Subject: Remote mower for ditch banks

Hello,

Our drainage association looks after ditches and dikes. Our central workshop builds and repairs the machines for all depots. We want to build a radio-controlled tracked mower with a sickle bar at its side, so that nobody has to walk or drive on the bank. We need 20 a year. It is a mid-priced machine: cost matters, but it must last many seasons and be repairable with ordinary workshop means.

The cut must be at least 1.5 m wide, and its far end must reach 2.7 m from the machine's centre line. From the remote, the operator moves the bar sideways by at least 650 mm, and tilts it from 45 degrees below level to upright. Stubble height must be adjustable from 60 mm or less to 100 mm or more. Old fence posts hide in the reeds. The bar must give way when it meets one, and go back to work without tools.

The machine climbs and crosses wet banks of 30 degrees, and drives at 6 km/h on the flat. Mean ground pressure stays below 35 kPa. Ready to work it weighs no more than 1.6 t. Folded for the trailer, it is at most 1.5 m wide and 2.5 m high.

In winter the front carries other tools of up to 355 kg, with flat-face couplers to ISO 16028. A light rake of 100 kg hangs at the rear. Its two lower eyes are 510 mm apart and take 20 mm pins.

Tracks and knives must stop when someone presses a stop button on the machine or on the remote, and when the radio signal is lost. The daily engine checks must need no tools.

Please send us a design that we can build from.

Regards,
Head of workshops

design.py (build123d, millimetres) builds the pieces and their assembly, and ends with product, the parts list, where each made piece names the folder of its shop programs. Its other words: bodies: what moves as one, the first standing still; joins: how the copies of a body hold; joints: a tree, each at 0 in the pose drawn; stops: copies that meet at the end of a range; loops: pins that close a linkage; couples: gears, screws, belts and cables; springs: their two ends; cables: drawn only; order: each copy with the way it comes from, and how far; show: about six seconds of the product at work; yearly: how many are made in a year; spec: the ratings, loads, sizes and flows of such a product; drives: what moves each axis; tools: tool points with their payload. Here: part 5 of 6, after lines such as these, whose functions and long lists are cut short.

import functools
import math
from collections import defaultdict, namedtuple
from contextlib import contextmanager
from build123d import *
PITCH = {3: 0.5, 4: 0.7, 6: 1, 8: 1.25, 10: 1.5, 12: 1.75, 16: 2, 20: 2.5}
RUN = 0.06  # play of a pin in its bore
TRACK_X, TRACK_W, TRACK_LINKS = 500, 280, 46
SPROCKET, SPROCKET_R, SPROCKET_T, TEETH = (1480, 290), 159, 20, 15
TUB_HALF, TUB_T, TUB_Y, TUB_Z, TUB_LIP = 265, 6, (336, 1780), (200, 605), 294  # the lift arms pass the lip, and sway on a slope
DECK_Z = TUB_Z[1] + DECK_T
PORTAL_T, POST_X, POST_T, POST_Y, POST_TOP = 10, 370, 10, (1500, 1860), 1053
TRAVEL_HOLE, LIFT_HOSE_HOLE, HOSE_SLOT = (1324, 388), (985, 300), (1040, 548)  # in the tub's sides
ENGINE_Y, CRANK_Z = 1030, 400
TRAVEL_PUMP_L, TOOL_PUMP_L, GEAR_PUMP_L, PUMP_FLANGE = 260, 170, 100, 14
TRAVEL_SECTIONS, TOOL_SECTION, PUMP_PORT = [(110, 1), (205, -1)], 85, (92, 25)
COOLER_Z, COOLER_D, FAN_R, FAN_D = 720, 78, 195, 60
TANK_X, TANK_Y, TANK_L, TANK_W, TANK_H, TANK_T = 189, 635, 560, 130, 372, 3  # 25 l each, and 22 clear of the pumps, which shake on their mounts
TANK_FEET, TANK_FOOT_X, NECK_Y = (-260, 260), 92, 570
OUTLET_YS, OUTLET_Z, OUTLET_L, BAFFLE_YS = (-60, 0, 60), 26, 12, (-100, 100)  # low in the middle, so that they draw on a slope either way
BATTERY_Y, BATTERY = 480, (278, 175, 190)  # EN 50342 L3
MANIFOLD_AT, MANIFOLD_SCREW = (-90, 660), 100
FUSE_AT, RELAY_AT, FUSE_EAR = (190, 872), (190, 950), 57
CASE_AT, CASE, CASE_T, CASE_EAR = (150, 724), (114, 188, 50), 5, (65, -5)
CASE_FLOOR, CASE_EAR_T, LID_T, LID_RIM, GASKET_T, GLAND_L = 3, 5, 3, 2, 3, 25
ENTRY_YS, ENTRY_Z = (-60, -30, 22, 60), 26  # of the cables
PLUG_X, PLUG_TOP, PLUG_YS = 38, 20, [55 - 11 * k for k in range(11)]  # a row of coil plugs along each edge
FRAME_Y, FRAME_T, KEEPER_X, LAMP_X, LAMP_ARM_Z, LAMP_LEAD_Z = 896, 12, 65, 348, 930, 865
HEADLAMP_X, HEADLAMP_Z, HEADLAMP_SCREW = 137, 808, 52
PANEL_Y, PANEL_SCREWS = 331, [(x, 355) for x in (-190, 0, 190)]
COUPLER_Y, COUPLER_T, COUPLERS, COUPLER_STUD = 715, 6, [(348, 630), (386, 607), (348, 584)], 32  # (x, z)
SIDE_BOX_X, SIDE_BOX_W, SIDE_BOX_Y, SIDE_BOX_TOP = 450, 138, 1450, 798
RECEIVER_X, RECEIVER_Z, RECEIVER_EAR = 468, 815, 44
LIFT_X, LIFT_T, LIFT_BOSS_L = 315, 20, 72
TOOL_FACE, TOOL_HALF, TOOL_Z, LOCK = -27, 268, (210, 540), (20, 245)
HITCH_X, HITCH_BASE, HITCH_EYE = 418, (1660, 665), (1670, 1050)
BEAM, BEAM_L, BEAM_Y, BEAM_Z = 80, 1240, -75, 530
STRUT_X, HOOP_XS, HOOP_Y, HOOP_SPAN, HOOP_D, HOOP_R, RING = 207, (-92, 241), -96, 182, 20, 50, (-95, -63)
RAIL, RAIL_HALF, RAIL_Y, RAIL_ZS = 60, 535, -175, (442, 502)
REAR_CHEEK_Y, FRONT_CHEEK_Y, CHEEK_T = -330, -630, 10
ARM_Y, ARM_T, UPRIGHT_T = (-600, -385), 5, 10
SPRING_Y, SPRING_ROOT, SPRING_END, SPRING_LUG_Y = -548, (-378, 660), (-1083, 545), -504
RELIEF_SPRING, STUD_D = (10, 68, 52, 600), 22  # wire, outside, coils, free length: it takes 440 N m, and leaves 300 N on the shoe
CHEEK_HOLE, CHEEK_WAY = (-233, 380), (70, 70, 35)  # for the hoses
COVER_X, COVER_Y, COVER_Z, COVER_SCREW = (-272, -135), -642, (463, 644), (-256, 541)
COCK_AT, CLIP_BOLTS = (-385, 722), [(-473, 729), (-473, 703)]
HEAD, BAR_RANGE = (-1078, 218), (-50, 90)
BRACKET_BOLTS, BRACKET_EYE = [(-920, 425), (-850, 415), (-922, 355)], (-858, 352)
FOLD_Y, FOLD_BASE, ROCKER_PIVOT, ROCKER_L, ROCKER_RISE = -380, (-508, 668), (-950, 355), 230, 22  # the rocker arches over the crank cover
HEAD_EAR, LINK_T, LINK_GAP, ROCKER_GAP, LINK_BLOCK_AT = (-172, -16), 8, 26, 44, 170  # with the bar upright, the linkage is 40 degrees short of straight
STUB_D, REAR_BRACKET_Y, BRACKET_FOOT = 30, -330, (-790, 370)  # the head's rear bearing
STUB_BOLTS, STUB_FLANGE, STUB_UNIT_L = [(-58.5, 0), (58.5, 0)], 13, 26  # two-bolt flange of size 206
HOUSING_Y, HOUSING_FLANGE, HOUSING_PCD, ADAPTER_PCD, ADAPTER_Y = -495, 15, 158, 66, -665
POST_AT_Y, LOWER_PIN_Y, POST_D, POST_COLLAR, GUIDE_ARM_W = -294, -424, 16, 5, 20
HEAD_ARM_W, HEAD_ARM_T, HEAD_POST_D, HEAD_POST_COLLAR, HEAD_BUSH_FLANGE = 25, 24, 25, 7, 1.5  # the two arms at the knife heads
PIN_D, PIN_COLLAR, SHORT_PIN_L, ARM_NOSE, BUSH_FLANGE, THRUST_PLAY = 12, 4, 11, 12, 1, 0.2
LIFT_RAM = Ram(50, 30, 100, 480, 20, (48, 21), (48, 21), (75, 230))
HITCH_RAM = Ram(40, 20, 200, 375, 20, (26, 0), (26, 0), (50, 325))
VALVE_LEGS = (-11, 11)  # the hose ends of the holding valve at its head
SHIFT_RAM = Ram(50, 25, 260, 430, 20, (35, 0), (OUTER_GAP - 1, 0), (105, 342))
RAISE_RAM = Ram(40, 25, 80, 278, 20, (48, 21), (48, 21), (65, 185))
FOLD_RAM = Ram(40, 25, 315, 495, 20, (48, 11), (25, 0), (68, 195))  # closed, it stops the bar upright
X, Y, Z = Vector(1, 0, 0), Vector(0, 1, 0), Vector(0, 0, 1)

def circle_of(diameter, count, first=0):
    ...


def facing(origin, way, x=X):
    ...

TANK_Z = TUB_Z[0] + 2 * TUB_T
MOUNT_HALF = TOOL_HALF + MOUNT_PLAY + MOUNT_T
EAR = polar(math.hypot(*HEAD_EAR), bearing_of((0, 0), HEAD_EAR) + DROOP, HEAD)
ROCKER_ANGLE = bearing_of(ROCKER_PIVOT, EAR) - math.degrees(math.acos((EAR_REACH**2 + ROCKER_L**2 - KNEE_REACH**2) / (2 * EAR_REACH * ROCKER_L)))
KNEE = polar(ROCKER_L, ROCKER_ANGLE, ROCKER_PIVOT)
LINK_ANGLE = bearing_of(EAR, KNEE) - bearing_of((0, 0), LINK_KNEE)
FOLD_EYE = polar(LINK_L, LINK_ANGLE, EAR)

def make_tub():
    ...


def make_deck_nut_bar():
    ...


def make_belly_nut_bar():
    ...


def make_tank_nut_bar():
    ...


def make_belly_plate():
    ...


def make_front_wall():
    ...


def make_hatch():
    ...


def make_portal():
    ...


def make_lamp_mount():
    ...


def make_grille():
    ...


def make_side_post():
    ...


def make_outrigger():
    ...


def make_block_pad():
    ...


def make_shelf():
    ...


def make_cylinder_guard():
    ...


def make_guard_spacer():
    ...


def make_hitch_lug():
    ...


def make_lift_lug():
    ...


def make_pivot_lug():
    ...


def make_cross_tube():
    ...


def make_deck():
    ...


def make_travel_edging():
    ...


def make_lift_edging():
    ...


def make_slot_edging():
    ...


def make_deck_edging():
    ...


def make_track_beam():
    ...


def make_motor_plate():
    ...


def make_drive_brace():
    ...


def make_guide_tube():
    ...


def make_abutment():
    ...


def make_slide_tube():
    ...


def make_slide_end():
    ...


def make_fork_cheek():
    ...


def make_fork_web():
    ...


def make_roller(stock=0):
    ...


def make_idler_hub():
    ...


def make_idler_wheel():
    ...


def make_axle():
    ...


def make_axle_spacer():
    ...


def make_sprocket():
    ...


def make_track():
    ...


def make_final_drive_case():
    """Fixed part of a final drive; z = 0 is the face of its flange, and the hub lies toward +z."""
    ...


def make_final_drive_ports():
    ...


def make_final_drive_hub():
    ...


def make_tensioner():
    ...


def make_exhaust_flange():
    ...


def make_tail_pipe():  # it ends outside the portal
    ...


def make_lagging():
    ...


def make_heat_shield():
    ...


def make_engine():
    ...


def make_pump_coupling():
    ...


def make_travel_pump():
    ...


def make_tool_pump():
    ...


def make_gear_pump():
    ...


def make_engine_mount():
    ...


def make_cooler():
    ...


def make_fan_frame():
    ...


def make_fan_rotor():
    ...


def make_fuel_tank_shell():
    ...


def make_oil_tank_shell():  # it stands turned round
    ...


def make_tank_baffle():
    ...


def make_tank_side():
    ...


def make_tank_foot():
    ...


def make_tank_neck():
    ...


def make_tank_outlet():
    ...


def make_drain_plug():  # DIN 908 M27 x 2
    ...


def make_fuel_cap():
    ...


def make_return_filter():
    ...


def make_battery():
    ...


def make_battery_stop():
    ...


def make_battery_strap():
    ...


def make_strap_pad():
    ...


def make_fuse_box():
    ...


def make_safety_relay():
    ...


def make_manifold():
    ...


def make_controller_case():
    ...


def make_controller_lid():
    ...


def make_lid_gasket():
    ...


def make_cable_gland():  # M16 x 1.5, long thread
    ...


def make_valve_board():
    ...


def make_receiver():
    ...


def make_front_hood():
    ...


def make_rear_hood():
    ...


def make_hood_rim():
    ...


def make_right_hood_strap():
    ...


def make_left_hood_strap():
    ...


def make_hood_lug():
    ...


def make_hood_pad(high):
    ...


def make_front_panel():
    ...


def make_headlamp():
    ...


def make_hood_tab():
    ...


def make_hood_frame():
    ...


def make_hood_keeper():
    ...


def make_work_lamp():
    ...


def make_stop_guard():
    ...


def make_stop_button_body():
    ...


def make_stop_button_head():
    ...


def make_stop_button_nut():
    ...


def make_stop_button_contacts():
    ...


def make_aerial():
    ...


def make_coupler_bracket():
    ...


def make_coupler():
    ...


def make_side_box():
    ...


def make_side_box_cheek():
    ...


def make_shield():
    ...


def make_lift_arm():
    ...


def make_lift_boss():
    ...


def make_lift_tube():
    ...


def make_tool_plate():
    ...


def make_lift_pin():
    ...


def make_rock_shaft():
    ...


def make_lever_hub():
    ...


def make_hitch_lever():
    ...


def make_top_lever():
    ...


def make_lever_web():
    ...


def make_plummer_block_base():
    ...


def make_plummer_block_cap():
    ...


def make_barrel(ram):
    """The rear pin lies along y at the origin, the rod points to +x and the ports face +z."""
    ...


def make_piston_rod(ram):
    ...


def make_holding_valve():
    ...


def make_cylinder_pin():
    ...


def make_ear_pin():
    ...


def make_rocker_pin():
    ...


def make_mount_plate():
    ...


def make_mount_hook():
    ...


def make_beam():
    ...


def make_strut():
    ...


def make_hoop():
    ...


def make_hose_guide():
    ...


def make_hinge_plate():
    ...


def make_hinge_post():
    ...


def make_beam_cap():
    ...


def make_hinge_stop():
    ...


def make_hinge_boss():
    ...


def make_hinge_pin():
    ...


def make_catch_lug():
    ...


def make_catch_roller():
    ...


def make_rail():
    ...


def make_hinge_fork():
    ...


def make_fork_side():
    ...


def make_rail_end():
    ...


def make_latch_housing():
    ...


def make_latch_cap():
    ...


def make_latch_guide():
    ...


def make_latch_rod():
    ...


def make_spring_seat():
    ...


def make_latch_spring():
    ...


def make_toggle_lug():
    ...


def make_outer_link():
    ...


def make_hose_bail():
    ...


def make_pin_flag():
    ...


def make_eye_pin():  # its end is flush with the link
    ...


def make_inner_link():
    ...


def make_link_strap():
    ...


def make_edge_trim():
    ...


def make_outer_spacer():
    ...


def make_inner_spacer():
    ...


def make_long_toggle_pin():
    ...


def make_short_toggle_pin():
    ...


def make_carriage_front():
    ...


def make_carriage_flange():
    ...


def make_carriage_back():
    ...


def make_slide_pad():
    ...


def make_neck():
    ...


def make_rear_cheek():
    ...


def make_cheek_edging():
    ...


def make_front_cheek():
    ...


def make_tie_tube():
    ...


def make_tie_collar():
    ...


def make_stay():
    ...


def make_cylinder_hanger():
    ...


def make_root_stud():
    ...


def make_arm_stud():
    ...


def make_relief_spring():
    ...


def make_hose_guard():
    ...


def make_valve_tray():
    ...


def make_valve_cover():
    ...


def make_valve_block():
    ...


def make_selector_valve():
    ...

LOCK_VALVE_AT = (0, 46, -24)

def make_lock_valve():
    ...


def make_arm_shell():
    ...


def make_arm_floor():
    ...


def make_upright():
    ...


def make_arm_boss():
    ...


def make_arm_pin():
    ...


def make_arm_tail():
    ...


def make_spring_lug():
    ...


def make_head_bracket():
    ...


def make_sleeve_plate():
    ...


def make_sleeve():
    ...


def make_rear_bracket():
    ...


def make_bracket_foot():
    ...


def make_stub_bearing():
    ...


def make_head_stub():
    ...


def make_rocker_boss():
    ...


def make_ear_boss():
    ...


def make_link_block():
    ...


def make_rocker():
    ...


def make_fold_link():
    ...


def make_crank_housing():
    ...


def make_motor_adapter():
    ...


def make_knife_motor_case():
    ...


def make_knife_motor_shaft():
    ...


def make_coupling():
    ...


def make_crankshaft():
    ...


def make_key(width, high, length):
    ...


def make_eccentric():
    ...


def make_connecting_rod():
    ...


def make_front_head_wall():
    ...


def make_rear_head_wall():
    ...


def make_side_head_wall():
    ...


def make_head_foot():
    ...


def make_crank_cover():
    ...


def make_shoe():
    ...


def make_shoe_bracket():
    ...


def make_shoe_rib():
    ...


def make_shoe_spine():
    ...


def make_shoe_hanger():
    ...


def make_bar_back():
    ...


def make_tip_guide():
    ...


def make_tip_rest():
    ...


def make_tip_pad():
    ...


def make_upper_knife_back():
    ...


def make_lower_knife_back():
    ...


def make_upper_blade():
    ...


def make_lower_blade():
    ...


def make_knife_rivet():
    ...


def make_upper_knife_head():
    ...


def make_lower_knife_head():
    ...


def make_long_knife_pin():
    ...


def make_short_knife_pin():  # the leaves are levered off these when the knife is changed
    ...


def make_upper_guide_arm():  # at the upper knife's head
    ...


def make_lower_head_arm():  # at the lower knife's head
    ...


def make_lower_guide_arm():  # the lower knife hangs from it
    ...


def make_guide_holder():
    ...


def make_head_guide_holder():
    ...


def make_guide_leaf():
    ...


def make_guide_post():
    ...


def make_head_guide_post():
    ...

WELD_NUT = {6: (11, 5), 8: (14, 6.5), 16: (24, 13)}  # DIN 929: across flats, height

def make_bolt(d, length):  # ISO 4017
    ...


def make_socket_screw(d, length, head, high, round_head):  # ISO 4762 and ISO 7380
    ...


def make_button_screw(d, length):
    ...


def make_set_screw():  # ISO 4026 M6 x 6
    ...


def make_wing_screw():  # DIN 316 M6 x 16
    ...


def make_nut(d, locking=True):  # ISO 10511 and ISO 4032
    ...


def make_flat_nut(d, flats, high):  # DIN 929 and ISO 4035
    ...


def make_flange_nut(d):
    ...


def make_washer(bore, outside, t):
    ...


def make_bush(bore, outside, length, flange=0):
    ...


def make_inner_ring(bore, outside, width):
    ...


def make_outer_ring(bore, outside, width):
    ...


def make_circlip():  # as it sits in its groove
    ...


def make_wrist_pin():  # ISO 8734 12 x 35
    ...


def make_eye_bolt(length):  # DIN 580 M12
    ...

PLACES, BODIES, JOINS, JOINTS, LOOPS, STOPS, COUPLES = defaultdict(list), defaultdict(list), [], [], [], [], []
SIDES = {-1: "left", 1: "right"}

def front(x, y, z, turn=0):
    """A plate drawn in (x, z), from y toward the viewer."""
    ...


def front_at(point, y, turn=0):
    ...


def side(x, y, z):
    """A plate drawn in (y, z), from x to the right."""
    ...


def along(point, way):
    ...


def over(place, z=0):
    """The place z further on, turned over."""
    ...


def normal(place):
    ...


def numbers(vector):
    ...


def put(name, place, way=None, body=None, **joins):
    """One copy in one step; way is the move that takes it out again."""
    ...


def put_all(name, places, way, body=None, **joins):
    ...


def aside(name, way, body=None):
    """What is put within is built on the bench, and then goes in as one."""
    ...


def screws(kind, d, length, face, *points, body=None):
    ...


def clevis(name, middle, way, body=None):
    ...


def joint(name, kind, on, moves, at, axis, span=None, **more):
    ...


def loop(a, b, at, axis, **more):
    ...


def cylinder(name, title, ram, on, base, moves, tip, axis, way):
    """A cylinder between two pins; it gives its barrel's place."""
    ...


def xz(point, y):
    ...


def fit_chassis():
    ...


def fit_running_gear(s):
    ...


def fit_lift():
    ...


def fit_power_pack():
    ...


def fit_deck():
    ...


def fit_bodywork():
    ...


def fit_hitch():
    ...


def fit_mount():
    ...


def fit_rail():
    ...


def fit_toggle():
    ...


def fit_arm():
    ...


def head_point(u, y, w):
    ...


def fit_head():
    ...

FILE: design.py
def fit_fold_linkage():
    face = front(0, ARM_Y[0] - 10, 0)
    screws("Bolt", 12, 30, face, *BRACKET_BOLTS, body="arm")
    put("Eye bolt", face * Pos(*BRACKET_EYE), -Y * 35, "arm")
    put_all("Lock nut M12", [along(xz(p, ARM_Y[0] + ARM_T), Y) for p in (*BRACKET_BOLTS, BRACKET_EYE)], Y * 20, "arm")
    seat = over(front_at(HEAD, REAR_BRACKET_Y))
    put("Stub bearing", seat, Y * 30, "arm")
    put_all("Large washer M10", [seat * Pos(*p, STUB_FLANGE) for p in STUB_BOLTS], Y * 20, "arm")
    screws("Bolt", 10, 25, seat * Pos(0, 0, STUB_FLANGE + 2.5), *STUB_BOLTS, body="arm")
    link = front_at(EAR, FOLD_Y + LINK_GAP / 2, LINK_ANGLE)
    with aside("fold link", -X * 60, "link"):
        middle = link * Location((LINK_BLOCK_AT, 0, 0), 90)
        between = put("Link block", middle)
        for z, way in ((-LINK_T, Y), (LINK_GAP, -Y)):
            put("Fold link", link * Pos(0, 0, z), way * 10, weld=between)
        eye = middle * side(30, 0, LINK_GAP / 2)
        put("Eye bolt", eye, normal(eye) * 35)
    clevis("Ear pin", xz(EAR, FOLD_Y), Y, "link")
    barrel = cylinder("fold", "Fold cylinder", FOLD_RAM, "arm", xz(FOLD_BASE, FOLD_Y), "link", xz(FOLD_EYE, FOLD_Y), -Y, Vector(-40, 0, 150))
    put("Lock valve", barrel * Pos(FOLD_RAM.ports[1], 0, FOLD_RAM.bore / 2 + 16), normal(barrel) * 20, "fold barrel")
    for way in (Y, -Y):
        put("Rocker", front_at(ROCKER_PIVOT, FOLD_Y + way.Y * (ROCKER_GAP + LINK_T) / 2 + LINK_T / 2, ROCKER_ANGLE), way * 10, "rocker")
    clevis("Cylinder pin", xz(FOLD_BASE, FOLD_Y), Y, "arm")
    clevis("Ear pin", xz(FOLD_EYE, FOLD_Y), Y, "link")
    for point in (ROCKER_PIVOT, KNEE):
        clevis("Rocker pin", xz(point, FOLD_Y), Y, "rocker")
    joint("rocker", "hinge", "arm", "rocker", xz(ROCKER_PIVOT, FOLD_Y), Y)
    joint("link", "hinge", "rocker", "link", xz(KNEE, FOLD_Y), Y)
    loop("link", "head", xz(EAR, FOLD_Y), Y)
    reach = (xz(SPRING_END, SPRING_Y) - xz(SPRING_ROOT, SPRING_Y)).normalized()
    put("Relief spring", facing(xz(SPRING_ROOT, SPRING_Y) - reach * (STUD_D + RELIEF_SPRING[0]) / 2, reach, Y.cross(reach)).location, Z * 120, "carriage")


fit_chassis()
for hand in SIDES:
    fit_running_gear(hand)
fit_lift()
for hand in SIDES:
    put("Track", side(hand * TRACK_X, 0, 0), "opened")
fit_power_pack()
fit_deck()
fit_bodywork()
fit_hitch()
with aside("attachment", [Z * 40, -Y * 200], "lift"):
    fit_mount()
    fit_rail()
    fit_toggle()
    fit_arm()
    with aside("head and bar", [-Y * 38, -X * 350], "head"):
        fit_head()
    fit_fold_linkage()
for hand in SIDES:  # these bolts stand in the tool plate's holes as lock pins
    screws("Bolt", 16, 35, along((hand * (MOUNT_HALF + WELD_NUT[16][1]), *LOCK), X * hand), body="lift")

# ---------------------------------------------------------------- hoses and cables
CABLES = []
HOSE, BRAID, LEAD, RED = "black rubber", "stainless steel", "black plastic", "red plastic"


def on(body, *points):
    return [(body, Vector(p)) for p in points]


def corners_of(route):
    """Each point of a route, with its body and the ways in and out."""
    ways = [(b - a).normalized() for (_, a), (_, b) in zip(route, route[1:])]
    return [(body, p, a, b) for (body, p), a, b in zip(route, ways[:1] + ways, ways + ways[-1:])]


def alongside(route, *shift):
    """The same route, shifted sideways at its start; the shift follows the bends."""
    shift, shifted = Vector(*shift), []
    for body, p, a, b in corners_of(route):
        shift -= a * (shift.dot(a + b) / a.dot(a + b))
        shifted.append((body, p + shift))
    return shifted


def lay(d, finish, route, radius=None):
    """A line from corner to corner, each rounded as widely as its legs allow, up to the radius."""
    corners, through = corners_of(route), []
    spread = [(b - a).length / (b + a).length for _, _, a, b in corners]
    room = [(q[1] - p[1]).length / max(m + n, 1e-6) for p, q, m, n in zip(corners, corners[1:], spread, spread[1:])]
    for (body, p, a, b), share, *legs in zip(corners, spread, room[:1] + room, room + room[-1:]):
        reach = share * min(radius or max(4 * d, 50), *legs)
        for point, way in ((p - a * reach, a), (p + b * reach, b)):
            if not through or math.dist(through[-1][1], tuple(point)) > 2:
                through.append([body, [round(v, 2) for v in point], [round(v, 4) for v in way]])
    CABLES.append({"d": d, "finish": finish, "through": through})


def port(title, copy, ram, k, out, lift=0):
    """The way to a cylinder's port from so far out."""
    seat = PLACES[f"{title} cylinder barrel"][copy] * Pos(ram.ports[k], 0, ram.bore / 2 + 16 + lift)
    return [(seat * Pos(0, 0, z)).position for z in (out, 0)]


def manifold_port(x, z, out=70):
    return [(MANIFOLD_AT[0] + x, MANIFOLD_AT[1] + 45 + y, DECK_Z + z) for y in (0, out)]


def through_slot(s, y, z, inside=205, outside=310):
    return [(s * x, HOSE_SLOT[0] + y, HOSE_SLOT[1] + z) for x in (inside, outside)]


def coupler_ends(s, k, y, out):
    """From the front (y < 0) or the rear of a coupler, so far onward."""
    return [(s * COUPLERS[k][0], COUPLER_Y + y + o, COUPLERS[k][1]) for o in (0, out)]


def to_coupler(s, k):
    """Out through the slot, and up past the deck's edge."""
    x, y, z, rear = ((376, -6, 4, 900), (410, 16, 4, 930), (348, -50, -2, 890))[k]
    return [*through_slot(s, y, z, outside=x), (s * x, rear, COUPLERS[k][1]), *coupler_ends(s, k, COUPLER_STUD, 30)[::-1]]


def entry(s, k, plug, out=45):
    """From a plug on the valve board, at x from its middle, out through a gland."""
    return [(CASE_AT[0] + x, CASE_AT[1] + ENTRY_YS[k], DECK_Z + ENTRY_Z) for x in (plug, s * (CASE[0] / 2 + GLAND_L), s * (CASE[0] / 2 + out))]


def fan_out(s, k, plugs):
    """The twin cores of a cable, from the end of its sheath to their plugs (side, y) on the valve board."""
    for n, ((row, y), (a, b)) in enumerate(zip(plugs, circle_of(6, 8))):
        lane, start, high = s * (30 - 2 * n), ENTRY_YS[k] + a, ENTRY_Z + 13 + 2 * (n % 5)
        route = [(s * PLUG_X, start, ENTRY_Z + b), (lane, start, ENTRY_Z + b), (lane, start, high), (row * PLUG_X, y, high), (row * PLUG_X, y, PLUG_TOP)]
        lay(1.6, LEAD, on("carrier", *[Vector(*CASE_AT, DECK_Z) + p for p in route]), 5)


def box_way(at, x, y, *heights):
    """Over the lid of the fuse box or the safety relay."""
    return [(at[0] + x, at[1] + y, DECK_Z + 62 + z) for z in heights]


def to_drive(s, z, end_z, x=322):
    """From the travel pump's side, past the flywheel housing and out through the tub to a final drive."""
    return [(s * 228, 1117, z), (s * 228, 1283, z), (s * x, 1368, end_z), (s * x, SPROCKET[0] - 25, end_z)]


def lay_carrier_hoses():
    # Suction, fuel, return, oil cooler, coolant, travel, couplers, lift and hitch
    outlet_x, outlet_z, port_x, belly = TANK_X - TANK_W / 2 - OUTLET_L, TANK_Z + OUTLET_Z, PUMP_PORT[0], CRANK_Z - 60
    front_y, middle_y, rear_y = [TANK_Y + y for y in OUTLET_YS]
    for y, pump_y in ((front_y, front_y - 15), (middle_y, middle_y), (rear_y, 872)):  # a suction hose of 19 bore for each pump
        lay(28, HOSE, on("carrier", (outlet_x, y, outlet_z), *[(0, y, outlet_z)] * (pump_y > y), (0, pump_y, outlet_z), (0, pump_y, belly)))
    for y, x, z in ((rear_y, 0, 360), (middle_y, 14, 340)):  # fuel and its return
        lay(10, HOSE, on("carrier", (-outlet_x, y, outlet_z), (x - 76, y, outlet_z), (x - 76, 940, 228), (x - 146, 1010, 228), (x - 146, 1135, 228), (x - 175, 1190, z), (-115, 1190, z)), 36)
    lay(14, HOSE, on("carrier", (0, 550, CRANK_Z + 60), (0, 550, 545), (10, 810, 545), *manifold_port(100, 40, 105)[::-1]))
    lay(14, HOSE, on("carrier", *manifold_port(80, 58, 70), (-10, 775, 770), (60, 640, 770), (90, NECK_Y + 20, 750), (TANK_X - 36, NECK_Y + 12, 750)), 46)
    lay(12, HOSE, on("carrier", (-30, 735, CRANK_Z + 60), (-30, 735, 535), (-30, 872, 535), (-30, 872, CRANK_Z + 60)))  # the tool pump's case oil
    cooler_y, wide = TUB_Y[1] - COOLER_D, 295
    lay(20, HOSE, on("carrier", (TANK_X + 16, NECK_Y + 34, 745), (262, 700, 745), (wide, 1100, 740), (wide, 1570, 740), (225, 1660, 740), (225, cooler_y, 740)))
    lay(16, HOSE, on("carrier", (225, cooler_y, 660), (225, 1660, 660), (wide, 1570, 660), (wide, 1022, 660), (25, 1022, 645), (25, 1003, 540), (25, 1003, CRANK_Z + 60)))
    lay(28, HOSE, on("carrier", (-100, 1520, 700), (-225, 1520, 700), (-225, cooler_y, 700)))
    lay(28, HOSE, on("carrier", (-225, cooler_y, 520), (-225, 1595, 520), (-115, 1540, 470)))
    for section, s in TRAVEL_SECTIONS:  # travel, drain, brake and second speed
        for z, end_z in ((CRANK_Z + PUMP_PORT[1], 438), (CRANK_Z - PUMP_PORT[1], 408)):
            lay(20, HOSE, on("carrier", (s * port_x, ENGINE_Y - section + 13, z), (s * port_x, 990, z), *to_drive(s, z, end_z)), 135)
        for d, x, z, end_z in ((10, 56, 352, 386), (8, 45, 332, 373), (8, 45, 318, 362)):
            lay(d, HOSE, on("carrier", (s * x, 975, z), (s * 76, 975, z), *to_drive(s, z, end_z)))
    pump_y = ENGINE_Y - TRAVEL_PUMP_L - TOOL_SECTION
    for k, up in enumerate((1, -1)):
        z, y = CRANK_Z + up * PUMP_PORT[1], 22 * k
        lay(18, HOSE, on("carrier", (port_x, pump_y + 13, z), (port_x, (765, 820)[k], z), (port_x, 865 + 2 * y, 532 - y), (port_x, 1034 + y, 532 - y), *to_coupler(1, k)[1:]), 95)
    lay(12, HOSE, on("carrier", (40, pump_y + 50, CRANK_Z + 58), (40, pump_y + 50, 560), (70, 800, 560), (70, 986, 560), *to_coupler(1, 2)))
    for k, (x, y, z) in enumerate(((-88, 1030, 590), (-70, 1056, 590), (-106, 1005, 610))):
        lay(12, HOSE, on("carrier", *manifold_port(x, 58, 90), (x - 55, 960, 672), (x - 55, y + 15, z), *to_coupler(-1, k)))
    for copy, (s, name) in enumerate(SIDES.items()):
        y, z = LIFT_HOSE_HOLE
        lift = on("carrier", *manifold_port(15 + s * 27, 14), (s * 27, 880, 575), (s * 27, y + 3, 575), (s * 27, y + 3, 478), (s * 190, y + 3, 478), (s * 190, y + 3, z), (s * 288, y + 3, z), (s * 288, 870, z))
        hitch = on("carrier", *manifold_port(15 + s * 27, 58, 200), (s * 40, HOSE_SLOT[0] + 45, 660), (s * 140, HOSE_SLOT[0] + 45, 556), through_slot(s, 45, 8)[1], (s * 310, 1330, 556), (s * HITCH_X, 1480, 556), (s * HITCH_X, 1560, 556))
        for k, shift in enumerate((7, -7)):
            end = port("Lift", copy, LIFT_RAM, k, 0, -5)[1]
            lay(12, HOSE, alongside(lift, -s * shift, 0, 0) + on(f"{name} lift barrel", (s * 284, end.Y + 45, end.Z), (s * (LIFT_X - 11), end.Y, end.Z)))
            line = alongside(hitch, s * shift, 0, 0)
            leg = [(PLACES["Holding valve"][copy] * Pos(x, s * VALVE_LEGS[k], z)).position for x, z in ((-200, 75), (-90, 42), (-45, 50), (-28, 50))]
            lay(12, HOSE, line + on(f"{name} hitch barrel", *leg))
        valve = PLACES["Holding valve"][copy]
        lay(10, HOSE, on(f"{name} hitch barrel", *[(valve * Pos(x, 0, 12)).position for x in (-14, -180)], *[(valve * Pos(x, 0, z)).position for x, z in ((-235, 34), (HITCH_RAM.ports[0] - HITCH_RAM.ports[1], 34))], port("Hitch", copy, HITCH_RAM, 0, 0)[1]), 30)

def lay_attachment_hoses():
    """Supply, return, drain and the valves' cable cross the beam and follow the toggle's links to the carriage."""
    top, (x, z) = BEAM_Z + BEAM / 2 + 30, CHEEK_HOLE
    trunk = (on("lift", (362, 330, 480), (315, 130, top - 15), (230, RING[1] + 15, top), (60, RING[1], top), (-560, RING[1], top))
             + on("outer link", (-735, RAIL_Y, top), (-740, RAIL_Y, 790), (-783, RAIL_Y, 960), (-745, RAIL_Y, 1120), (-690, RAIL_Y, 1250))
             + on("inner link", (-545, RAIL_Y, 1158), (-405, RAIL_Y, 1000), (-415, RAIL_Y, 800))
             + on("carriage", (-405, -185, 635), (x, -256, 595), (x, -256, z), (x, -470, z)))
    for k, (d, finish, a, b) in enumerate(((18, HOSE, -10, 10), (18, HOSE, 10, 10), (12, HOSE, -10, -12), (10, "light grey plastic", 10, -10))):
        start = coupler_ends(1, k, -85, -120) if k < 3 else [*entry(1, 1, PLUG_X, 65), (275, 860, 640), (270, 990, 640), (225, 1012, 625), *through_slot(1, -28, -20, 225, 345), (345, 900, 527), (358, 560, 535), (360, 440, 500)]
        line = alongside(trunk, a, 0, b)
        end = line[-1][1]
        lay(d, finish, on("carrier", *start) + line[:-1] + on("carriage", (end.X, -560 + (end.Z - z), end.Z), (end.X, -560 + (end.Z - z), COVER_SCREW[1] - 55)), 95)
    lay(46, "dark grey fabric", on("carriage", (COVER_SCREW[0] + 49, -666, 386), (-480, -668, 386)) + on("arm", (-704, -634, 326), (-895, -700, 792), (-1088, -710, 655))
        + on("head", head_point(22, ADAPTER_Y - 45, 220), head_point(0, ADAPTER_Y - 45, 100)), 200)
    back = COVER_Y + 112
    for k in (0, 1):
        lay(8, BRAID, on("raise barrel", *port("Arm", 0, RAISE_RAM, k, 30)[::-1]) + on("carriage", (-165 - 14 * k, -495, 520), (-165 - 14 * k, back, 520)), 25)
        z = (782, 752)[k]
        start = on("shift barrel", *port("Shift", 0, SHIFT_RAM, k, (45, 62)[k])[::-1], *[(-562, -180, 850), (-525, -196, 788)][:2 * k])
        lay(8, BRAID, start + on("inner link", (-452, -200, z), (-440, -255, z)) + on("carriage", (-310 + 12 * k, -270, 712 - 10 * k), (-280 + 12 * k, -300, 715), (-280 + 12 * k, -480, 715), (-250 + 12 * k, -490, 555), (-250 + 12 * k, back, 555)), 28)
    cock = Vector(COCK_AT[0], REAR_CHEEK_Y + 15, COCK_AT[1])
    lay(8, BRAID, on("carriage", cock + X * 42, cock + X * 85, (-295, -400, 700), (-265, -490, 540), (-260, back, 540)), 25)
    lay(8, HOSE, on("fold barrel", *port("Fold", 0, FOLD_RAM, 0, 125)[::-1]) + on("carriage", (-530, -330, 845), cock - X * 125, cock - X * 42))
    lock = PLACES["Lock valve"][0] * Pos(LOCK_VALVE_AT) * Pos(-42, 0, 0)
    lay(8, HOSE, on("fold barrel", lock.position, (lock * Pos(-30, 0, 0)).position, (lock * Pos(-75, 0, 95)).position) + on("carriage", (-480, -430, 780), (-340, -420, 700), (-280, -485, 520), (-255, back, 505)))


def lay_loom():
    # Battery, starter, alternator and fan, then the valve board's cables and the stop chain
    plus, minus = [Vector(x, BATTERY_Y + 62, DECK_Z + BATTERY[2] - 2) for x in (112, -112)]
    lay(12, RED, on("carrier", plus, plus + Z * 45, *box_way(FUSE_AT, -30, -14, 171, 0)))
    lay(12, RED, on("carrier", *box_way(FUSE_AT, -30, 14, 0, 100), (110, 1040, 750), (140, 1170, 620), (140, 1170, CRANK_Z + 62)))
    lay(12, LEAD, on("carrier", minus, minus + Z * 45, (-112, 760, 842), (-170, 1060, 720), (-170, 1170, 630), (-115, 1170, 630)))
    lay(8, RED, on("carrier", (-165, 1330, 590), (-165, 1125, 600), (160, 1125, 600), (160, 1195, 540), (160, 1195, CRANK_Z + 57)))
    lay(6, LEAD, on("carrier", minus + Vector(0, 9, -8), (minus.X, 620, minus.Z - 8), (FUSE_AT[0] - 8, 800, 800), *box_way(FUSE_AT, -8, 0, 110, 0)), 25)
    fan_y = TUB_Y[1] - COOLER_D - FAN_D
    for d, start, k in ((8, box_way(FUSE_AT, -10, 14, 0, 150), 0), (5, box_way(RELAY_AT, -10, 0, 0, 160), 10)):
        lay(d, LEAD, on("carrier", *start, (-215, 1020 + k, 785 - k), (-215, 1605, 775 - k), (0, 1605, 730 - k), (0, fan_y, COOLER_Z - k)), 28)
    lay(8, LEAD, on("carrier", *entry(-1, 3, -14, 55), (38, 784, 715), *box_way(FUSE_AT, 4, -14, 44, 0)), 26)
    left, right = [[(s, y) for y in PLUG_YS] for s in SIDES]
    for s, k, plugs in ((-1, 2, left[:7]), (-1, 1, left[7:] + right[9:]), (1, 1, right[1:9]), (1, 2, right[:1])):  # pumps, manifold, attachment and lamps
        fan_out(s, k, plugs)
    lay(10, LEAD, on("carrier", entry(-1, 1, -PLUG_X)[0], (MANIFOLD_AT[0] + 112, CASE_AT[1] + ENTRY_YS[1], DECK_Z + ENTRY_Z)))
    pumps = [ENGINE_Y - z for z, _ in TRAVEL_SECTIONS] + [ENGINE_Y - TRAVEL_PUMP_L - TOOL_SECTION]
    trunk = on("carrier", *entry(-1, 2, -PLUG_X, 60), (33, 800, DECK_Z + ENTRY_Z), (33, 800, 595))
    for y, (a, b) in zip(pumps, circle_of(5.6, 3, 90)):  # the first goes on to the valves for brakes and speed
        lay(4.5, LEAD, alongside(trunk, 0, a, b) + on("carrier", (40 + a, 800 + (y - 800) / 5, 580), (52, y, 560), (52, y, CRANK_Z + 114)), 18)
    lay(4.5, LEAD, on("carrier", (55, pumps[0], CRANK_Z + 97), (69, pumps[0], CRANK_Z + 97), (69, 956, 460), (69, 956, 280), (39, 976, 280)), 14)
    contacts = PLACES["Stop button contacts"][0] * Pos(5, 0, -47)
    slack = on("carrier", *box_way(RELAY_AT, 30, -14, 0, 55), (280, 900, 725), (272, 745, 700), (245, 570, 690), (200, 400, 660), (195, 355, 790)) + on("hood", (195, 450, 690), (150, 520, 850), (contacts * Pos(0, 0, -40)).position, contacts.position)
    lay(6, LEAD, slack, 22)
    lay(8, LEAD, on("carrier", *entry(1, 3, 14, 55), (262, 800, 690), (250, 915, 700), *box_way(RELAY_AT, 4, -16, 30, 0)), 26)
    trunk, lamp_y = on("carrier", *entry(1, 2, PLUG_X), (252, CASE_AT[1] + ENTRY_YS[2], 735)), FRAME_Y - FRAME_T / 2
    for s in SIDES:
        lay(4, LEAD, alongside(trunk, 0, -2.2, 2.2 * s) + on("carrier", (200, 640, 790 - 8 * s), (s * 60, 575, 815), (s * HEADLAMP_X, 375, HEADLAMP_Z), (s * HEADLAMP_X, PANEL_Y, HEADLAMP_Z)), 18)
        lay(4, LEAD, alongside(trunk, 0, 2.2, 2.2 * s) + on("carrier", (210, 820, 815 - 6 * s), (s * 200, lamp_y, LAMP_LEAD_Z), (s * LAMP_X, lamp_y, LAMP_LEAD_Z), (s * LAMP_X, lamp_y, LAMP_ARM_Z - 38)), 18)
    receiver, down = Vector(RECEIVER_X - 25, SIDE_BOX_Y - 24, RECEIVER_Z), POST_X + 15
    for d, start, k in ((6, [*entry(1, 0, 3, 56), (268, 700, 668), (290, 860, 680), (212, 1064, 625)], -1), (6, [*box_way(RELAY_AT, 30, 14, 0, 40), (215, 1078, 705), (190, 1122, 600), (196, 1096, 526)], 0),
                        (4, [(PLACES["Aerial"][0] * Pos(0, 0, z)).position for z in (-16, -120)] + [(215, 1118, 800), (212, 1118, 524)], 1)):
        lay(d, LEAD, on("carrier", *start, *through_slot(1, 40 + 8 * k, -16, 240, 335 - 8 * k), (335 - 8 * k, 1250, 532), (down - 8 * k, receiver.Y, 532), (down - 8 * k, receiver.Y, receiver.Z + 8 * k), receiver + Z * 8 * k), 30)
    lay(6, LEAD, on("carrier", *entry(-1, 0, -3), (40, 680, 690), (25, 780, 700), (40, 1000, 720), (40, ENGINE_Y + 130, 720)))
    lay(5, LEAD, on("carrier", *box_way(RELAY_AT, -30, 14, 0, 30), (55, 1040, 700), (55, ENGINE_Y + 130, 700)), 20)


lay_carrier_hoses()
lay_attachment_hoses()
lay_loom()


def copies(name, piece):
    return [place * piece for place in PLACES[name]]


if __name__ == "__main__":
    assembly = Compound(children=[
        *copies("Tub", make_tub()),  # Tub
        *copies("Deck nut bar", make_deck_nut_bar()),  # Deck nut bar
        *copies("Belly nut bar", make_belly_nut_bar()),  # Belly nut bar
        *copies("Tank nut bar", make_tank_nut_bar()),  # Tank nut bar
        *copies("Front wall", make_front_wall()),  # Front wall
        *copies("Hood lug", make_hood_lug()),  # Hood lug
        *copies("Portal", make_portal()),  # Portal
        *copies("Cross tube", make_cross_tube()),  # Cross tube
        *copies("Lift lug", make_lift_lug()),  # Lift lug
        *copies("Pivot lug", make_pivot_lug()),  # Pivot lug
        *copies("Track beam", make_track_beam()),  # Track beam
        *copies("Motor plate", make_motor_plate()),  # Motor plate
        *copies("Drive brace", make_drive_brace()),  # Drive brace
        *copies("Guide tube", make_guide_tube()),  # Guide tube
        *copies("Abutment", make_abutment()),  # Abutment
        *copies("Side post", make_side_post()),  # Side post
        *copies("Outrigger", make_outrigger()),  # Outrigger
        *copies("Block pad", make_block_pad()),  # Block pad
        *copies("Lamp mount", make_lamp_mount()),  # Lamp mount
        *copies("Shelf", make_shelf()),  # Shelf
        *copies("Cylinder guard", make_cylinder_guard()),  # Cylinder guard
        *copies("Guard spacer", make_guard_spacer()),  # Guard spacer
        *copies("Hitch lug", make_hitch_lug()),  # Hitch lug
        *copies("Weld nut M8", make_flat_nut(8, *WELD_NUT[8])),  # Weld nut M8
        *copies("Weld nut M6", make_flat_nut(6, *WELD_NUT[6])),  # Weld nut M6
        *copies("Roller", make_roller()),  # Roller
        *copies("Axle", make_axle()),  # Axle
        *copies("Wheel bearing inner ring", make_inner_ring(25, 52, 15)),  # Wheel bearing inner ring
        *copies("Wheel bearing outer ring", make_outer_ring(25, 52, 15)),  # Wheel bearing outer ring
        *copies("Axle spacer", make_axle_spacer()),  # Axle spacer
        *copies("Wheel seal", make_washer(32, 52, 7)),  # Wheel seal
        *copies("Bolt M12x30", make_bolt(12, 30)),  # Bolt M12x30
        *copies("Fork web", make_fork_web()),  # Fork web
        *copies("Fork cheek", make_fork_cheek()),  # Fork cheek
        *copies("Slide tube", make_slide_tube()),  # Slide tube
        *copies("Slide end", make_slide_end()),  # Slide end
        *copies("Tensioner", make_tensioner()),  # Tensioner
        *copies("Idler hub", make_idler_hub()),  # Idler hub
        *copies("Idler wheel", make_idler_wheel()),  # Idler wheel
        *copies("Bolt M16x45", make_bolt(16, 45)),  # Bolt M16x45
        *copies("Final drive case", make_final_drive_case()),  # Final drive case
        *copies("Final drive hub", make_final_drive_hub()),  # Final drive hub
        *copies("Final drive ports", make_final_drive_ports()),  # Final drive ports
        *copies("Sprocket", make_sprocket()),  # Sprocket
        *copies("Bolt M12x40", make_bolt(12, 40)),  # Bolt M12x40
        *copies("Tool plate", make_tool_plate()),  # Tool plate
        *copies("Weld nut M16", make_flat_nut(16, *WELD_NUT[16])),  # Weld nut M16
        *copies("Lift tube", make_lift_tube()),  # Lift tube
        *copies("Lift arm", make_lift_arm()),  # Lift arm
        *copies("Lift boss", make_lift_boss()),  # Lift boss
        *copies("Bush 25x28x25", make_bush(25, 28, 25)),  # Bush 25x28x25
        *copies("Lift pin", make_lift_pin()),  # Lift pin
        *copies("Large washer M10", make_washer(10.5, 30, 2.5)),  # Large washer M10
        *copies("Bolt M10x20", make_bolt(10, 20)),  # Bolt M10x20
        *copies("Lift cylinder barrel", make_barrel(LIFT_RAM)),  # Lift cylinder barrel
        *copies("Lift cylinder rod", make_piston_rod(LIFT_RAM)),  # Lift cylinder rod
        *copies("Cylinder pin", make_cylinder_pin()),  # Cylinder pin
        *copies("Circlip", make_circlip()),  # Circlip
        *copies("Track", make_track()),  # Track
        *copies("Travel edging", make_travel_edging()),  # Travel edging
        *copies("Lift edging", make_lift_edging()),  # Lift edging
        *copies("Slot edging", make_slot_edging()),  # Slot edging
        *copies("Fuel tank shell", make_fuel_tank_shell()),  # Fuel tank shell
        *copies("Oil tank shell", make_oil_tank_shell()),  # Oil tank shell
        *copies("Tank baffle", make_tank_baffle()),  # Tank baffle
        *copies("Tank side", make_tank_side()),  # Tank side
        *copies("Tank neck", make_tank_neck()),  # Tank neck
        *copies("Tank outlet", make_tank_outlet()),  # Tank outlet
        *copies("Drain plug", make_drain_plug()),  # Drain plug
        *copies("Tank foot", make_tank_foot()),  # Tank foot
        *copies("Bolt M8x20", make_bolt(8, 20)),  # Bolt M8x20
        *copies("Engine", make_engine()),  # Engine
        *copies("Pump coupling", make_pump_coupling()),  # Pump coupling
        *copies("Travel pump", make_travel_pump()),  # Travel pump
        *copies("Bolt M12x35", make_bolt(12, 35)),  # Bolt M12x35
        *copies("Tool pump", make_tool_pump()),  # Tool pump
        *copies("Gear pump", make_gear_pump()),  # Gear pump
        *copies("Exhaust flange", make_exhaust_flange()),  # Exhaust flange
        *copies("Tail pipe", make_tail_pipe()),  # Tail pipe
        *copies("Lagging", make_lagging()),  # Lagging
        *copies("Heat shield", make_heat_shield()),  # Heat shield
        *copies("Bolt M8x16", make_bolt(8, 16)),  # Bolt M8x16
        *copies("Engine mount", make_engine_mount()),  # Engine mount
        *copies("Bolt M12x20", make_bolt(12, 20)),  # Bolt M12x20
        *copies("Belly plate", make_belly_plate()),  # Belly plate
        *copies("Cooler", make_cooler()),  # Cooler
        *copies("Fan frame", make_fan_frame()),  # Fan frame
        *copies("Fan rotor", make_fan_rotor()),  # Fan rotor
        *copies("Bolt M6x16", make_bolt(6, 16)),  # Bolt M6x16
        *copies("Bolt M6x20", make_bolt(6, 20)),  # Bolt M6x20
        *copies("Grille", make_grille()),  # Grille
        *copies("Bolt M8x25", make_bolt(8, 25)),  # Bolt M8x25
        *copies("Hatch", make_hatch()),  # Hatch
        *copies("Button screw M6x10", make_button_screw(6, 10)),  # Button screw M6x10
        *copies("Deck", make_deck()),  # Deck
        *copies("Flange weld nut M6", make_flange_nut(6)),  # Flange weld nut M6
        *copies("Flange weld nut M8", make_flange_nut(8)),  # Flange weld nut M8
        *copies("Hood tab", make_hood_tab()),  # Hood tab
        *copies("Battery stop", make_battery_stop()),  # Battery stop
        *copies("Coupler bracket", make_coupler_bracket()),  # Coupler bracket
        *copies("Deck edging", make_deck_edging()),  # Deck edging
        *copies("Coupler", make_coupler()),  # Coupler
        *copies("Bulkhead nut", make_flat_nut(16, 24, 8)),  # Bulkhead nut
        *copies("Fuel cap", make_fuel_cap()),  # Fuel cap
        *copies("Return filter", make_return_filter()),  # Return filter
        *copies("Battery", make_battery()),  # Battery
        *copies("Battery strap", make_battery_strap()),  # Battery strap
        *copies("Strap pad", make_strap_pad()),  # Strap pad
        *copies("Fuse box", make_fuse_box()),  # Fuse box
        *copies("Safety relay", make_safety_relay()),  # Safety relay
        *copies("Manifold", make_manifold()),  # Manifold
        *copies("Bolt M8x90", make_bolt(8, 90)),  # Bolt M8x90
        *copies("Controller case", make_controller_case()),  # Controller case
        *copies("Cable gland", make_cable_gland()),  # Cable gland
        *copies("Gland nut", make_flat_nut(16, 22, 5)),  # Gland nut
        *copies("Valve board", make_valve_board()),  # Valve board
        *copies("Board screw", make_socket_screw(3, 6, 5.5, 3, False)),  # Board screw
        *copies("Lid gasket", make_lid_gasket()),  # Lid gasket
        *copies("Controller lid", make_controller_lid()),  # Controller lid
        *copies("Lid screw", make_socket_screw(3, 12, 5.5, 3, False)),  # Lid screw
        *copies("Large washer M6", make_washer(6.4, 18, 1.6)),  # Large washer M6
        *copies("Front panel", make_front_panel()),  # Front panel
        *copies("Headlamp", make_headlamp()),  # Headlamp
        *copies("Button screw M4x12", make_button_screw(4, 12)),  # Button screw M4x12
        *copies("Lock nut M4", make_nut(4)),  # Lock nut M4
        *copies("Button screw M6x12", make_button_screw(6, 12)),  # Button screw M6x12
        *copies("Rear hood", make_rear_hood()),  # Rear hood
        *copies("Aerial", make_aerial()),  # Aerial
        *copies("Nut M12", make_nut(12, False)),  # Nut M12
        *copies("Hood frame", make_hood_frame()),  # Hood frame
        *copies("Hood pad", make_hood_pad(6.5)),  # Hood pad
        *copies("Keeper pad", make_hood_pad(12.5)),  # Keeper pad
        *copies("Front hood", make_front_hood()),  # Front hood
        *copies("Hood rim", make_hood_rim()),  # Hood rim
        *copies("Left hood strap", make_left_hood_strap()),  # Left hood strap
        *copies("Right hood strap", make_right_hood_strap()),  # Right hood strap
        *copies("Stop guard", make_stop_guard()),  # Stop guard
        *copies("Stop button body", make_stop_button_body()),  # Stop button body
        *copies("Stop button head", make_stop_button_head()),  # Stop button head
        *copies("Stop button nut", make_stop_button_nut()),  # Stop button nut
        *copies("Stop button contacts", make_stop_button_contacts()),  # Stop button contacts
        *copies("Button screw M6x16", make_button_screw(6, 16)),  # Button screw M6x16
        *copies("Hood keeper", make_hood_keeper()),  # Hood keeper
        *copies("Wing screw", make_wing_screw()),  # Wing screw
        *copies("Lock nut M6", make_nut(6)),  # Lock nut M6
        *copies("Lock nut M10", make_nut(10)),  # Lock nut M10
        *copies("Work lamp", make_work_lamp()),  # Work lamp
        *copies("Bolt M6x25", make_bolt(6, 25)),  # Bolt M6x25
        *copies("Receiver", make_receiver()),  # Receiver
        *copies("Plummer block base", make_plummer_block_base()),  # Plummer block base
        *copies("Rock shaft", make_rock_shaft()),  # Rock shaft
        *copies("Lever hub", make_lever_hub()),  # Lever hub
        *copies("Top lever", make_top_lever()),  # Top lever
        *copies("Lever web", make_lever_web()),  # Lever web
        *copies("Hitch lever", make_hitch_lever()),  # Hitch lever
        *copies("Plummer block cap", make_plummer_block_cap()),  # Plummer block cap
        *copies("Bolt M12x120", make_bolt(12, 120)),  # Bolt M12x120
        *copies("Bolt M12x80", make_bolt(12, 80)),  # Bolt M12x80
        *copies("Hitch cylinder barrel", make_barrel(HITCH_RAM)),  # Hitch cylinder barrel
        *copies("Hitch cylinder rod", make_piston_rod(HITCH_RAM)),  # Hitch cylinder rod
        *copies("Holding valve", make_holding_valve()),  # Holding valve
        *copies("Side box", make_side_box()),  # Side box
        *copies("Side box cheek", make_side_box_cheek()),  # Side box cheek
        *copies("Shield", make_shield()),  # Shield
        *copies("Mount plate", make_mount_plate()),  # Mount plate
        *copies("Mount hook", make_mount_hook()),  # Mount hook
        *copies("Beam", make_beam()),  # Beam
        *copies("Strut", make_strut()),  # Strut
        *copies("Hose guide", make_hose_guide()),  # Hose guide
        *copies("Hoop", make_hoop()),  # Hoop
        *copies("Catch lug", make_catch_lug()),  # Catch lug
        *copies("Catch roller", make_catch_roller()),  # Catch roller
        *copies("Hinge plate", make_hinge_plate()),  # Hinge plate
        *copies("Hinge post", make_hinge_post()),  # Hinge post
        *copies("Beam cap", make_beam_cap()),  # Beam cap
        *copies("Hinge stop", make_hinge_stop()),  # Hinge stop
        *copies("Hinge boss", make_hinge_boss()),  # Hinge boss
        *copies("Hinge fork", make_hinge_fork()),  # Hinge fork
        *copies("Fork side", make_fork_side()),  # Fork side
        *copies("Rail", make_rail()),  # Rail
        *copies("Rail end", make_rail_end()),  # Rail end
        *copies("Latch housing", make_latch_housing()),  # Latch housing
        *copies("Latch guide", make_latch_guide()),  # Latch guide
        *copies("Toggle lug", make_toggle_lug()),  # Toggle lug
        *copies("Carriage front", make_carriage_front()),  # Carriage front
        *copies("Carriage flange", make_carriage_flange()),  # Carriage flange
        *copies("Neck", make_neck()),  # Neck
        *copies("Rear cheek", make_rear_cheek()),  # Rear cheek
        *copies("Stay", make_stay()),  # Stay
        *copies("Tie tube", make_tie_tube()),  # Tie tube
        *copies("Cylinder hanger", make_cylinder_hanger()),  # Cylinder hanger
        *copies("Slide pad", make_slide_pad()),  # Slide pad
        *copies("Carriage back", make_carriage_back()),  # Carriage back
        *copies("Hinge pin", make_hinge_pin()),  # Hinge pin
        *copies("Latch spring", make_latch_spring()),  # Latch spring
        *copies("Latch rod", make_latch_rod()),  # Latch rod
        *copies("Latch cap", make_latch_cap()),  # Latch cap
        *copies("Spring seat", make_spring_seat()),  # Spring seat
        *copies("Bolt M16x200", make_bolt(16, 200)),  # Bolt M16x200
        *copies("Lock nut M16", make_nut(16)),  # Lock nut M16
        *copies("Inner link", make_inner_link()),  # Inner link
        *copies("Inner spacer", make_inner_spacer()),  # Inner spacer
        *copies("Link strap", make_link_strap()),  # Link strap
        *copies("Flanged bush", make_bush(20, 23, 6.5, 30)),  # Flanged bush
        *copies("Edge trim", make_edge_trim()),  # Edge trim
        *copies("Shift cylinder barrel", make_barrel(SHIFT_RAM)),  # Shift cylinder barrel
        *copies("Shift cylinder rod", make_piston_rod(SHIFT_RAM)),  # Shift cylinder rod
        *copies("Short toggle pin", make_short_toggle_pin()),  # Short toggle pin
        *copies("Outer link", make_outer_link()),  # Outer link
        *copies("Outer spacer", make_outer_spacer()),  # Outer spacer
        *copies("Pin flag", make_pin_flag()),  # Pin flag
        *copies("Hose bail", make_hose_bail()),  # Hose bail
        *copies("Long toggle pin", make_long_toggle_pin()),  # Long toggle pin
        *copies("Eye pin", make_eye_pin()),  # Eye pin
        *copies("Cheek edging", make_cheek_edging()),  # Cheek edging
        *copies("Selector valve", make_selector_valve()),  # Selector valve
        *copies("Arm shell", make_arm_shell()),  # Arm shell
        *copies("Arm floor", make_arm_floor()),  # Arm floor
        *copies("Arm tail", make_arm_tail()),  # Arm tail
        *copies("Upright", make_upright()),  # Upright
        *copies("Arm boss", make_arm_boss()),  # Arm boss
        *copies("Rocker boss", make_rocker_boss()),  # Rocker boss
        *copies("Spring lug", make_spring_lug()),  # Spring lug
        *copies("Arm stud", make_arm_stud()),  # Arm stud
        *copies("Bracket foot", make_bracket_foot()),  # Bracket foot
        *copies("Rear bracket", make_rear_bracket()),  # Rear bracket
        *copies("Stub bearing", make_stub_bearing()),  # Stub bearing
        *copies("Bush 20x23x20", make_bush(20, 23, 20)),  # Bush 20x23x20
        *copies("Arm cylinder barrel", make_barrel(RAISE_RAM)),  # Arm cylinder barrel
        *copies("Arm cylinder rod", make_piston_rod(RAISE_RAM)),  # Arm cylinder rod
        *copies("Front cheek", make_front_cheek()),  # Front cheek
        *copies("Root stud", make_root_stud()),  # Root stud
        *copies("Eye bolt", make_eye_bolt(30)),  # Eye bolt
        *copies("Lock nut M12", make_nut(12)),  # Lock nut M12
        *copies("Valve tray", make_valve_tray()),  # Valve tray
        *copies("Valve block", make_valve_block()),  # Valve block
        *copies("Bolt M8x12", make_bolt(8, 12)),  # Bolt M8x12
        *copies("Arm pin", make_arm_pin()),  # Arm pin
        *copies("Valve cover", make_valve_cover()),  # Valve cover
        *copies("Tie collar", make_tie_collar()),  # Tie collar
        *copies("Bolt M8x75", make_bolt(8, 75)),  # Bolt M8x75
        *copies("Lock nut M8", make_nut(8)),  # Lock nut M8
        *copies("Hose guard", make_hose_guard()),  # Hose guard
        *copies("Rear head wall", make_rear_head_wall()),  # Rear head wall
        *copies("Side head wall", make_side_head_wall()),  # Side head wall
        *copies("Front head wall", make_front_head_wall()),  # Front head wall
        *copies("Head foot", make_head_foot()),  # Head foot
        *copies("Head stub", make_head_stub()),  # Head stub
        *copies("Ear boss", make_ear_boss()),  # Ear boss
        *copies("Bush 20x23x25", make_bush(20, 23, 25)),  # Bush 20x23x25
        *copies("Crank housing", make_crank_housing()),  # Crank housing
        *copies("Main bearing inner ring", make_inner_ring(30, 62, 16)),  # Main bearing inner ring
        *copies("Main bearing outer ring", make_outer_ring(30, 62, 16)),  # Main bearing outer ring
        *copies("Crankshaft", make_crankshaft()),  # Crankshaft
        *copies("Crank key", make_key(8, 7, 63)),  # Crank key
        *copies("Connecting rod", make_connecting_rod()),  # Connecting rod
        *copies("Bush 12x14x20", make_bush(12 + RUN, 14, 20)),  # Bush 12x14x20
        *copies("Big end bearing inner ring", make_inner_ring(65, 100, 18)),  # Big end bearing inner ring
        *copies("Big end bearing outer ring", make_outer_ring(65, 100, 18)),  # Big end bearing outer ring
        *copies("Eccentric", make_eccentric()),  # Eccentric
        *copies("Bolt M10x25", make_bolt(10, 25)),  # Bolt M10x25
        *copies("Crank cover", make_crank_cover()),  # Crank cover
        *copies("Bar back", make_bar_back()),  # Bar back
        *copies("Bolt M12x50", make_bolt(12, 50)),  # Bolt M12x50
        *copies("Guide post", make_guide_post()),  # Guide post
        *copies("Guide holder", make_guide_holder()),  # Guide holder
        *copies("Lower knife back", make_lower_knife_back()),  # Lower knife back
        *copies("Long knife pin", make_long_knife_pin()),  # Long knife pin
        *copies("Short knife pin", make_short_knife_pin()),  # Short knife pin
        *copies("Lower blade", make_lower_blade()),  # Lower blade
        *copies("Knife rivet", make_knife_rivet()),  # Knife rivet
        *copies("Lower knife head", make_lower_knife_head()),  # Lower knife head
        *copies("Cap screw M6x20", make_socket_screw(6, 20, 10, 6, False)),  # Cap screw M6x20
        *copies("Wrist pin", make_wrist_pin()),  # Wrist pin
        *copies("Upper knife back", make_upper_knife_back()),  # Upper knife back
        *copies("Upper blade", make_upper_blade()),  # Upper blade
        *copies("Upper knife head", make_upper_knife_head()),  # Upper knife head
        *copies("Lower guide arm", make_lower_guide_arm()),  # Lower guide arm
        *copies("Post bush", make_bush(POST_D, POST_D + 2 * BUSH_FLANGE, 17, 24)),  # Post bush
        *copies("Pin bush", make_bush(PIN_D, PIN_D + 2 * BUSH_FLANGE, 7, 20)),  # Pin bush
        *copies("Upper guide arm", make_upper_guide_arm()),  # Upper guide arm
        *copies("Lower head arm", make_lower_head_arm()),  # Lower head arm
        *copies("Head guide holder", make_head_guide_holder()),  # Head guide holder
        *copies("Head guide post", make_head_guide_post()),  # Head guide post
        *copies("Head post bush", make_bush(HEAD_POST_D, HEAD_POST_D + 2 * HEAD_BUSH_FLANGE, 21.5, 35)),  # Head post bush
        *copies("Large washer M12", make_washer(13, 37, 3)),  # Large washer M12
        *copies("Bolt M8x65", make_bolt(8, 65)),  # Bolt M8x65
        *copies("Guide leaf", make_guide_leaf()),  # Guide leaf
        *copies("Large washer M8", make_washer(8.4, 24, 2)),  # Large washer M8
        *copies("Bolt M8x60", make_bolt(8, 60)),  # Bolt M8x60
        *copies("Bolt M8x55", make_bolt(8, 55)),  # Bolt M8x55
        *copies("Tip guide", make_tip_guide()),  # Tip guide
        *copies("Bolt M8x30", make_bolt(8, 30)),  # Bolt M8x30
        *copies("Tip rest", make_tip_rest()),  # Tip rest
        *copies("Tip pad", make_tip_pad()),  # Tip pad
        *copies("Head bracket", make_head_bracket()),  # Head bracket
        *copies("Sleeve plate", make_sleeve_plate()),  # Sleeve plate
        *copies("Sleeve", make_sleeve()),  # Sleeve
        *copies("Bush 100x105x30", make_bush(100, 105, 30)),  # Bush 100x105x30
        *copies("Coupling key", make_key(6, 6, 25)),  # Coupling key
        *copies("Shaft seal", make_washer(35, 47, 7)),  # Shaft seal
        *copies("Coupling", make_coupling()),  # Coupling
        *copies("Set screw", make_set_screw()),  # Set screw
        *copies("Motor adapter", make_motor_adapter()),  # Motor adapter
        *copies("Cap screw M6x40", make_socket_screw(6, 40, 10, 6, False)),  # Cap screw M6x40
        *copies("Knife motor case", make_knife_motor_case()),  # Knife motor case
        *copies("Knife motor shaft", make_knife_motor_shaft()),  # Knife motor shaft
        *copies("Cap screw M10x30", make_socket_screw(10, 30, 16, 10, False)),  # Cap screw M10x30
        *copies("Shoe", make_shoe()),  # Shoe
        *copies("Shoe bracket", make_shoe_bracket()),  # Shoe bracket
        *copies("Shoe rib", make_shoe_rib()),  # Shoe rib
        *copies("Shoe spine", make_shoe_spine()),  # Shoe spine
        *copies("Shoe hanger", make_shoe_hanger()),  # Shoe hanger
        *copies("Bolt M10x30", make_bolt(10, 30)),  # Bolt M10x30
        *copies("Link block", make_link_block()),  # Link block
        *copies("Fold link", make_fold_link()),  # Fold link
        *copies("Ear pin", make_ear_pin()),  # Ear pin
        *copies("Fold cylinder barrel", make_barrel(FOLD_RAM)),  # Fold cylinder barrel
        *copies("Fold cylinder rod", make_piston_rod(FOLD_RAM)),  # Fold cylinder rod
        *copies("Lock valve", make_lock_valve()),  # Lock valve
        *copies("Rocker", make_rocker()),  # Rocker
        *copies("Rocker pin", make_rocker_pin()),  # Rocker pin
        *copies("Relief spring", make_relief_spring()),  # Relief spring
        *copies("Bolt M16x35", make_bolt(16, 35)),  # Bolt M16x35
    ])

# ---------------------------------------------------------------- product
S355, C45, ALLOY = "structural steel S355", "steel C45", "alloy steel 42CrMo4"
GREY, BLUE, BLACK, ORANGE, ZINC, BRIGHT = "#33373c paint", "#16306e paint", "#1b1c1e paint", "#f5921e plastic", "zinc steel", "steel"

MADE = [
    (S355, GREY, "Tub, Deck nut bar, Belly nut bar, Tank nut bar, Front wall, Hood lug, Portal, Cross tube, Lift lug, Pivot lug, Track beam, Motor plate, Drive brace, Guide tube, Abutment, Side post, Block pad, Lamp mount, Shelf, Cylinder guard, Guard spacer, Hitch lug, "
                 "Fork web, Fork cheek, Slide tube, Slide end, Idler hub, Idler wheel, Lift tube, Tool plate, Lift arm, Lift boss, Fuel tank shell, Oil tank shell, Tank baffle, Tank side, Tank neck, Tank outlet, Tank foot, Belly plate, "
                 "Grille, Hatch, Deck, Hood tab, Coupler bracket, Battery stop, Battery strap, Front panel, Hood frame, Hood keeper, Lever hub, Top lever, Lever web, Hitch lever, Side box, Side box cheek, Shield"),
    (C45, GREY, "Roller, Sprocket"),
    (S355, "#f5921e paint", "Left hood strap, Right hood strap"),
    (S355, BLUE, "Mount plate, Mount hook, Beam, Strut, Hoop, Catch lug, Hinge plate, Hinge post, Beam cap, Hinge stop, Hinge boss, Arm shell, Arm floor, Arm tail, Upright, Arm boss, Rocker boss, "
                 "Bracket foot, Rear bracket, Spring lug, Arm stud, Hose guide, Valve cover"),
    (S355, ZINC, "Axle spacer, Hinge fork, Fork side, Rail, Rail end, Latch housing, Latch guide, Latch rod, Toggle lug, Spring seat, Latch cap, Carriage front, Carriage flange, Carriage back, Neck, Rear cheek, Stay, Tie tube, "
                 "Cylinder hanger, Inner link, Inner spacer, Link strap, Outer link, Outer spacer, Pin flag, Hose bail, Front cheek, Root stud, Tie collar, Hose guard, Rear head wall, Side head wall, "
                 "Front head wall, Head foot, Head stub, Ear boss, Crank housing, Crank cover, Head bracket, Sleeve plate, Sleeve, Motor adapter, Shoe, Shoe bracket, Shoe rib, Shoe spine, Shoe hanger, Fold link, Link block, Rocker"),
    (S355, BLACK, "Valve tray, Tip rest, Head guide holder"),
    (C45, ZINC, "Axle, Catch roller, Tip guide"),
    (ALLOY, ZINC, "Rock shaft, Lift pin, Hinge pin, Short toggle pin, Long toggle pin, Eye pin, Arm pin, Cylinder pin, Ear pin, Rocker pin, Guide post, Head guide post"),
    (C45, "blackened steel", "Crankshaft, Coupling, Eccentric, Connecting rod, Upper knife head, Lower knife head, Upper blade, Lower blade"),
    ("case-hardening steel 16MnCr5", "blackened steel", "Long knife pin, Short knife pin"),
    (ALLOY, BLACK, "Bar back, Upper knife back, Lower knife back, Guide holder, Lower guide arm, Upper guide arm, Lower head arm"),
    ("stainless steel 304", "stainless steel", "Tail pipe, Heat shield, Exhaust flange"),
    ("spring steel", ZINC, "Latch spring, Relief spring, Guide leaf"),
    ("acetal (POM)", "black plastic", "Slide pad, Tip pad"),
    ("ASA", ORANGE, "Front hood, Hood rim"),
    ("aluminium 5052-H32", "#f5921e paint", "Rear hood, Stop guard"),
    ("aluminium 6061-T6", "aluminium", "Controller case, Controller lid"),
    ("foam", "black foam", "Lid gasket"),
    ("FR4", "green", "Valve board"),
    (S355, GREY, "Outrigger"),
]
PIECES = {name: {"folder": name.lower().replace(" ", "_"), "material": material, "finish": finish} for material, finish, names in MADE for name in names.split(", ")}


def thread(d, start, end, male=False, pitch=None):
    return {"male": male, "d": d, "pitch": pitch or PITCH[d], "from": numbers(start), "to": numbers(end)}


def threads(d, depth, points, on=Plane.XY):
    return [thread(d, on.from_local_coords((*p, 0)), on.from_local_coords((*p, -depth))) for p in points]


def bought(name, grams, finish=ZINC, material="steel", **more):
    return {"bought": name, "material": material, "finish": finish, "grams": grams, **more}


def pair(name, first, second):
    return {piece: bought(name, *rest[:2], **(rest[2] if rest[2:] else {})) for piece, *rest in (first, second)}
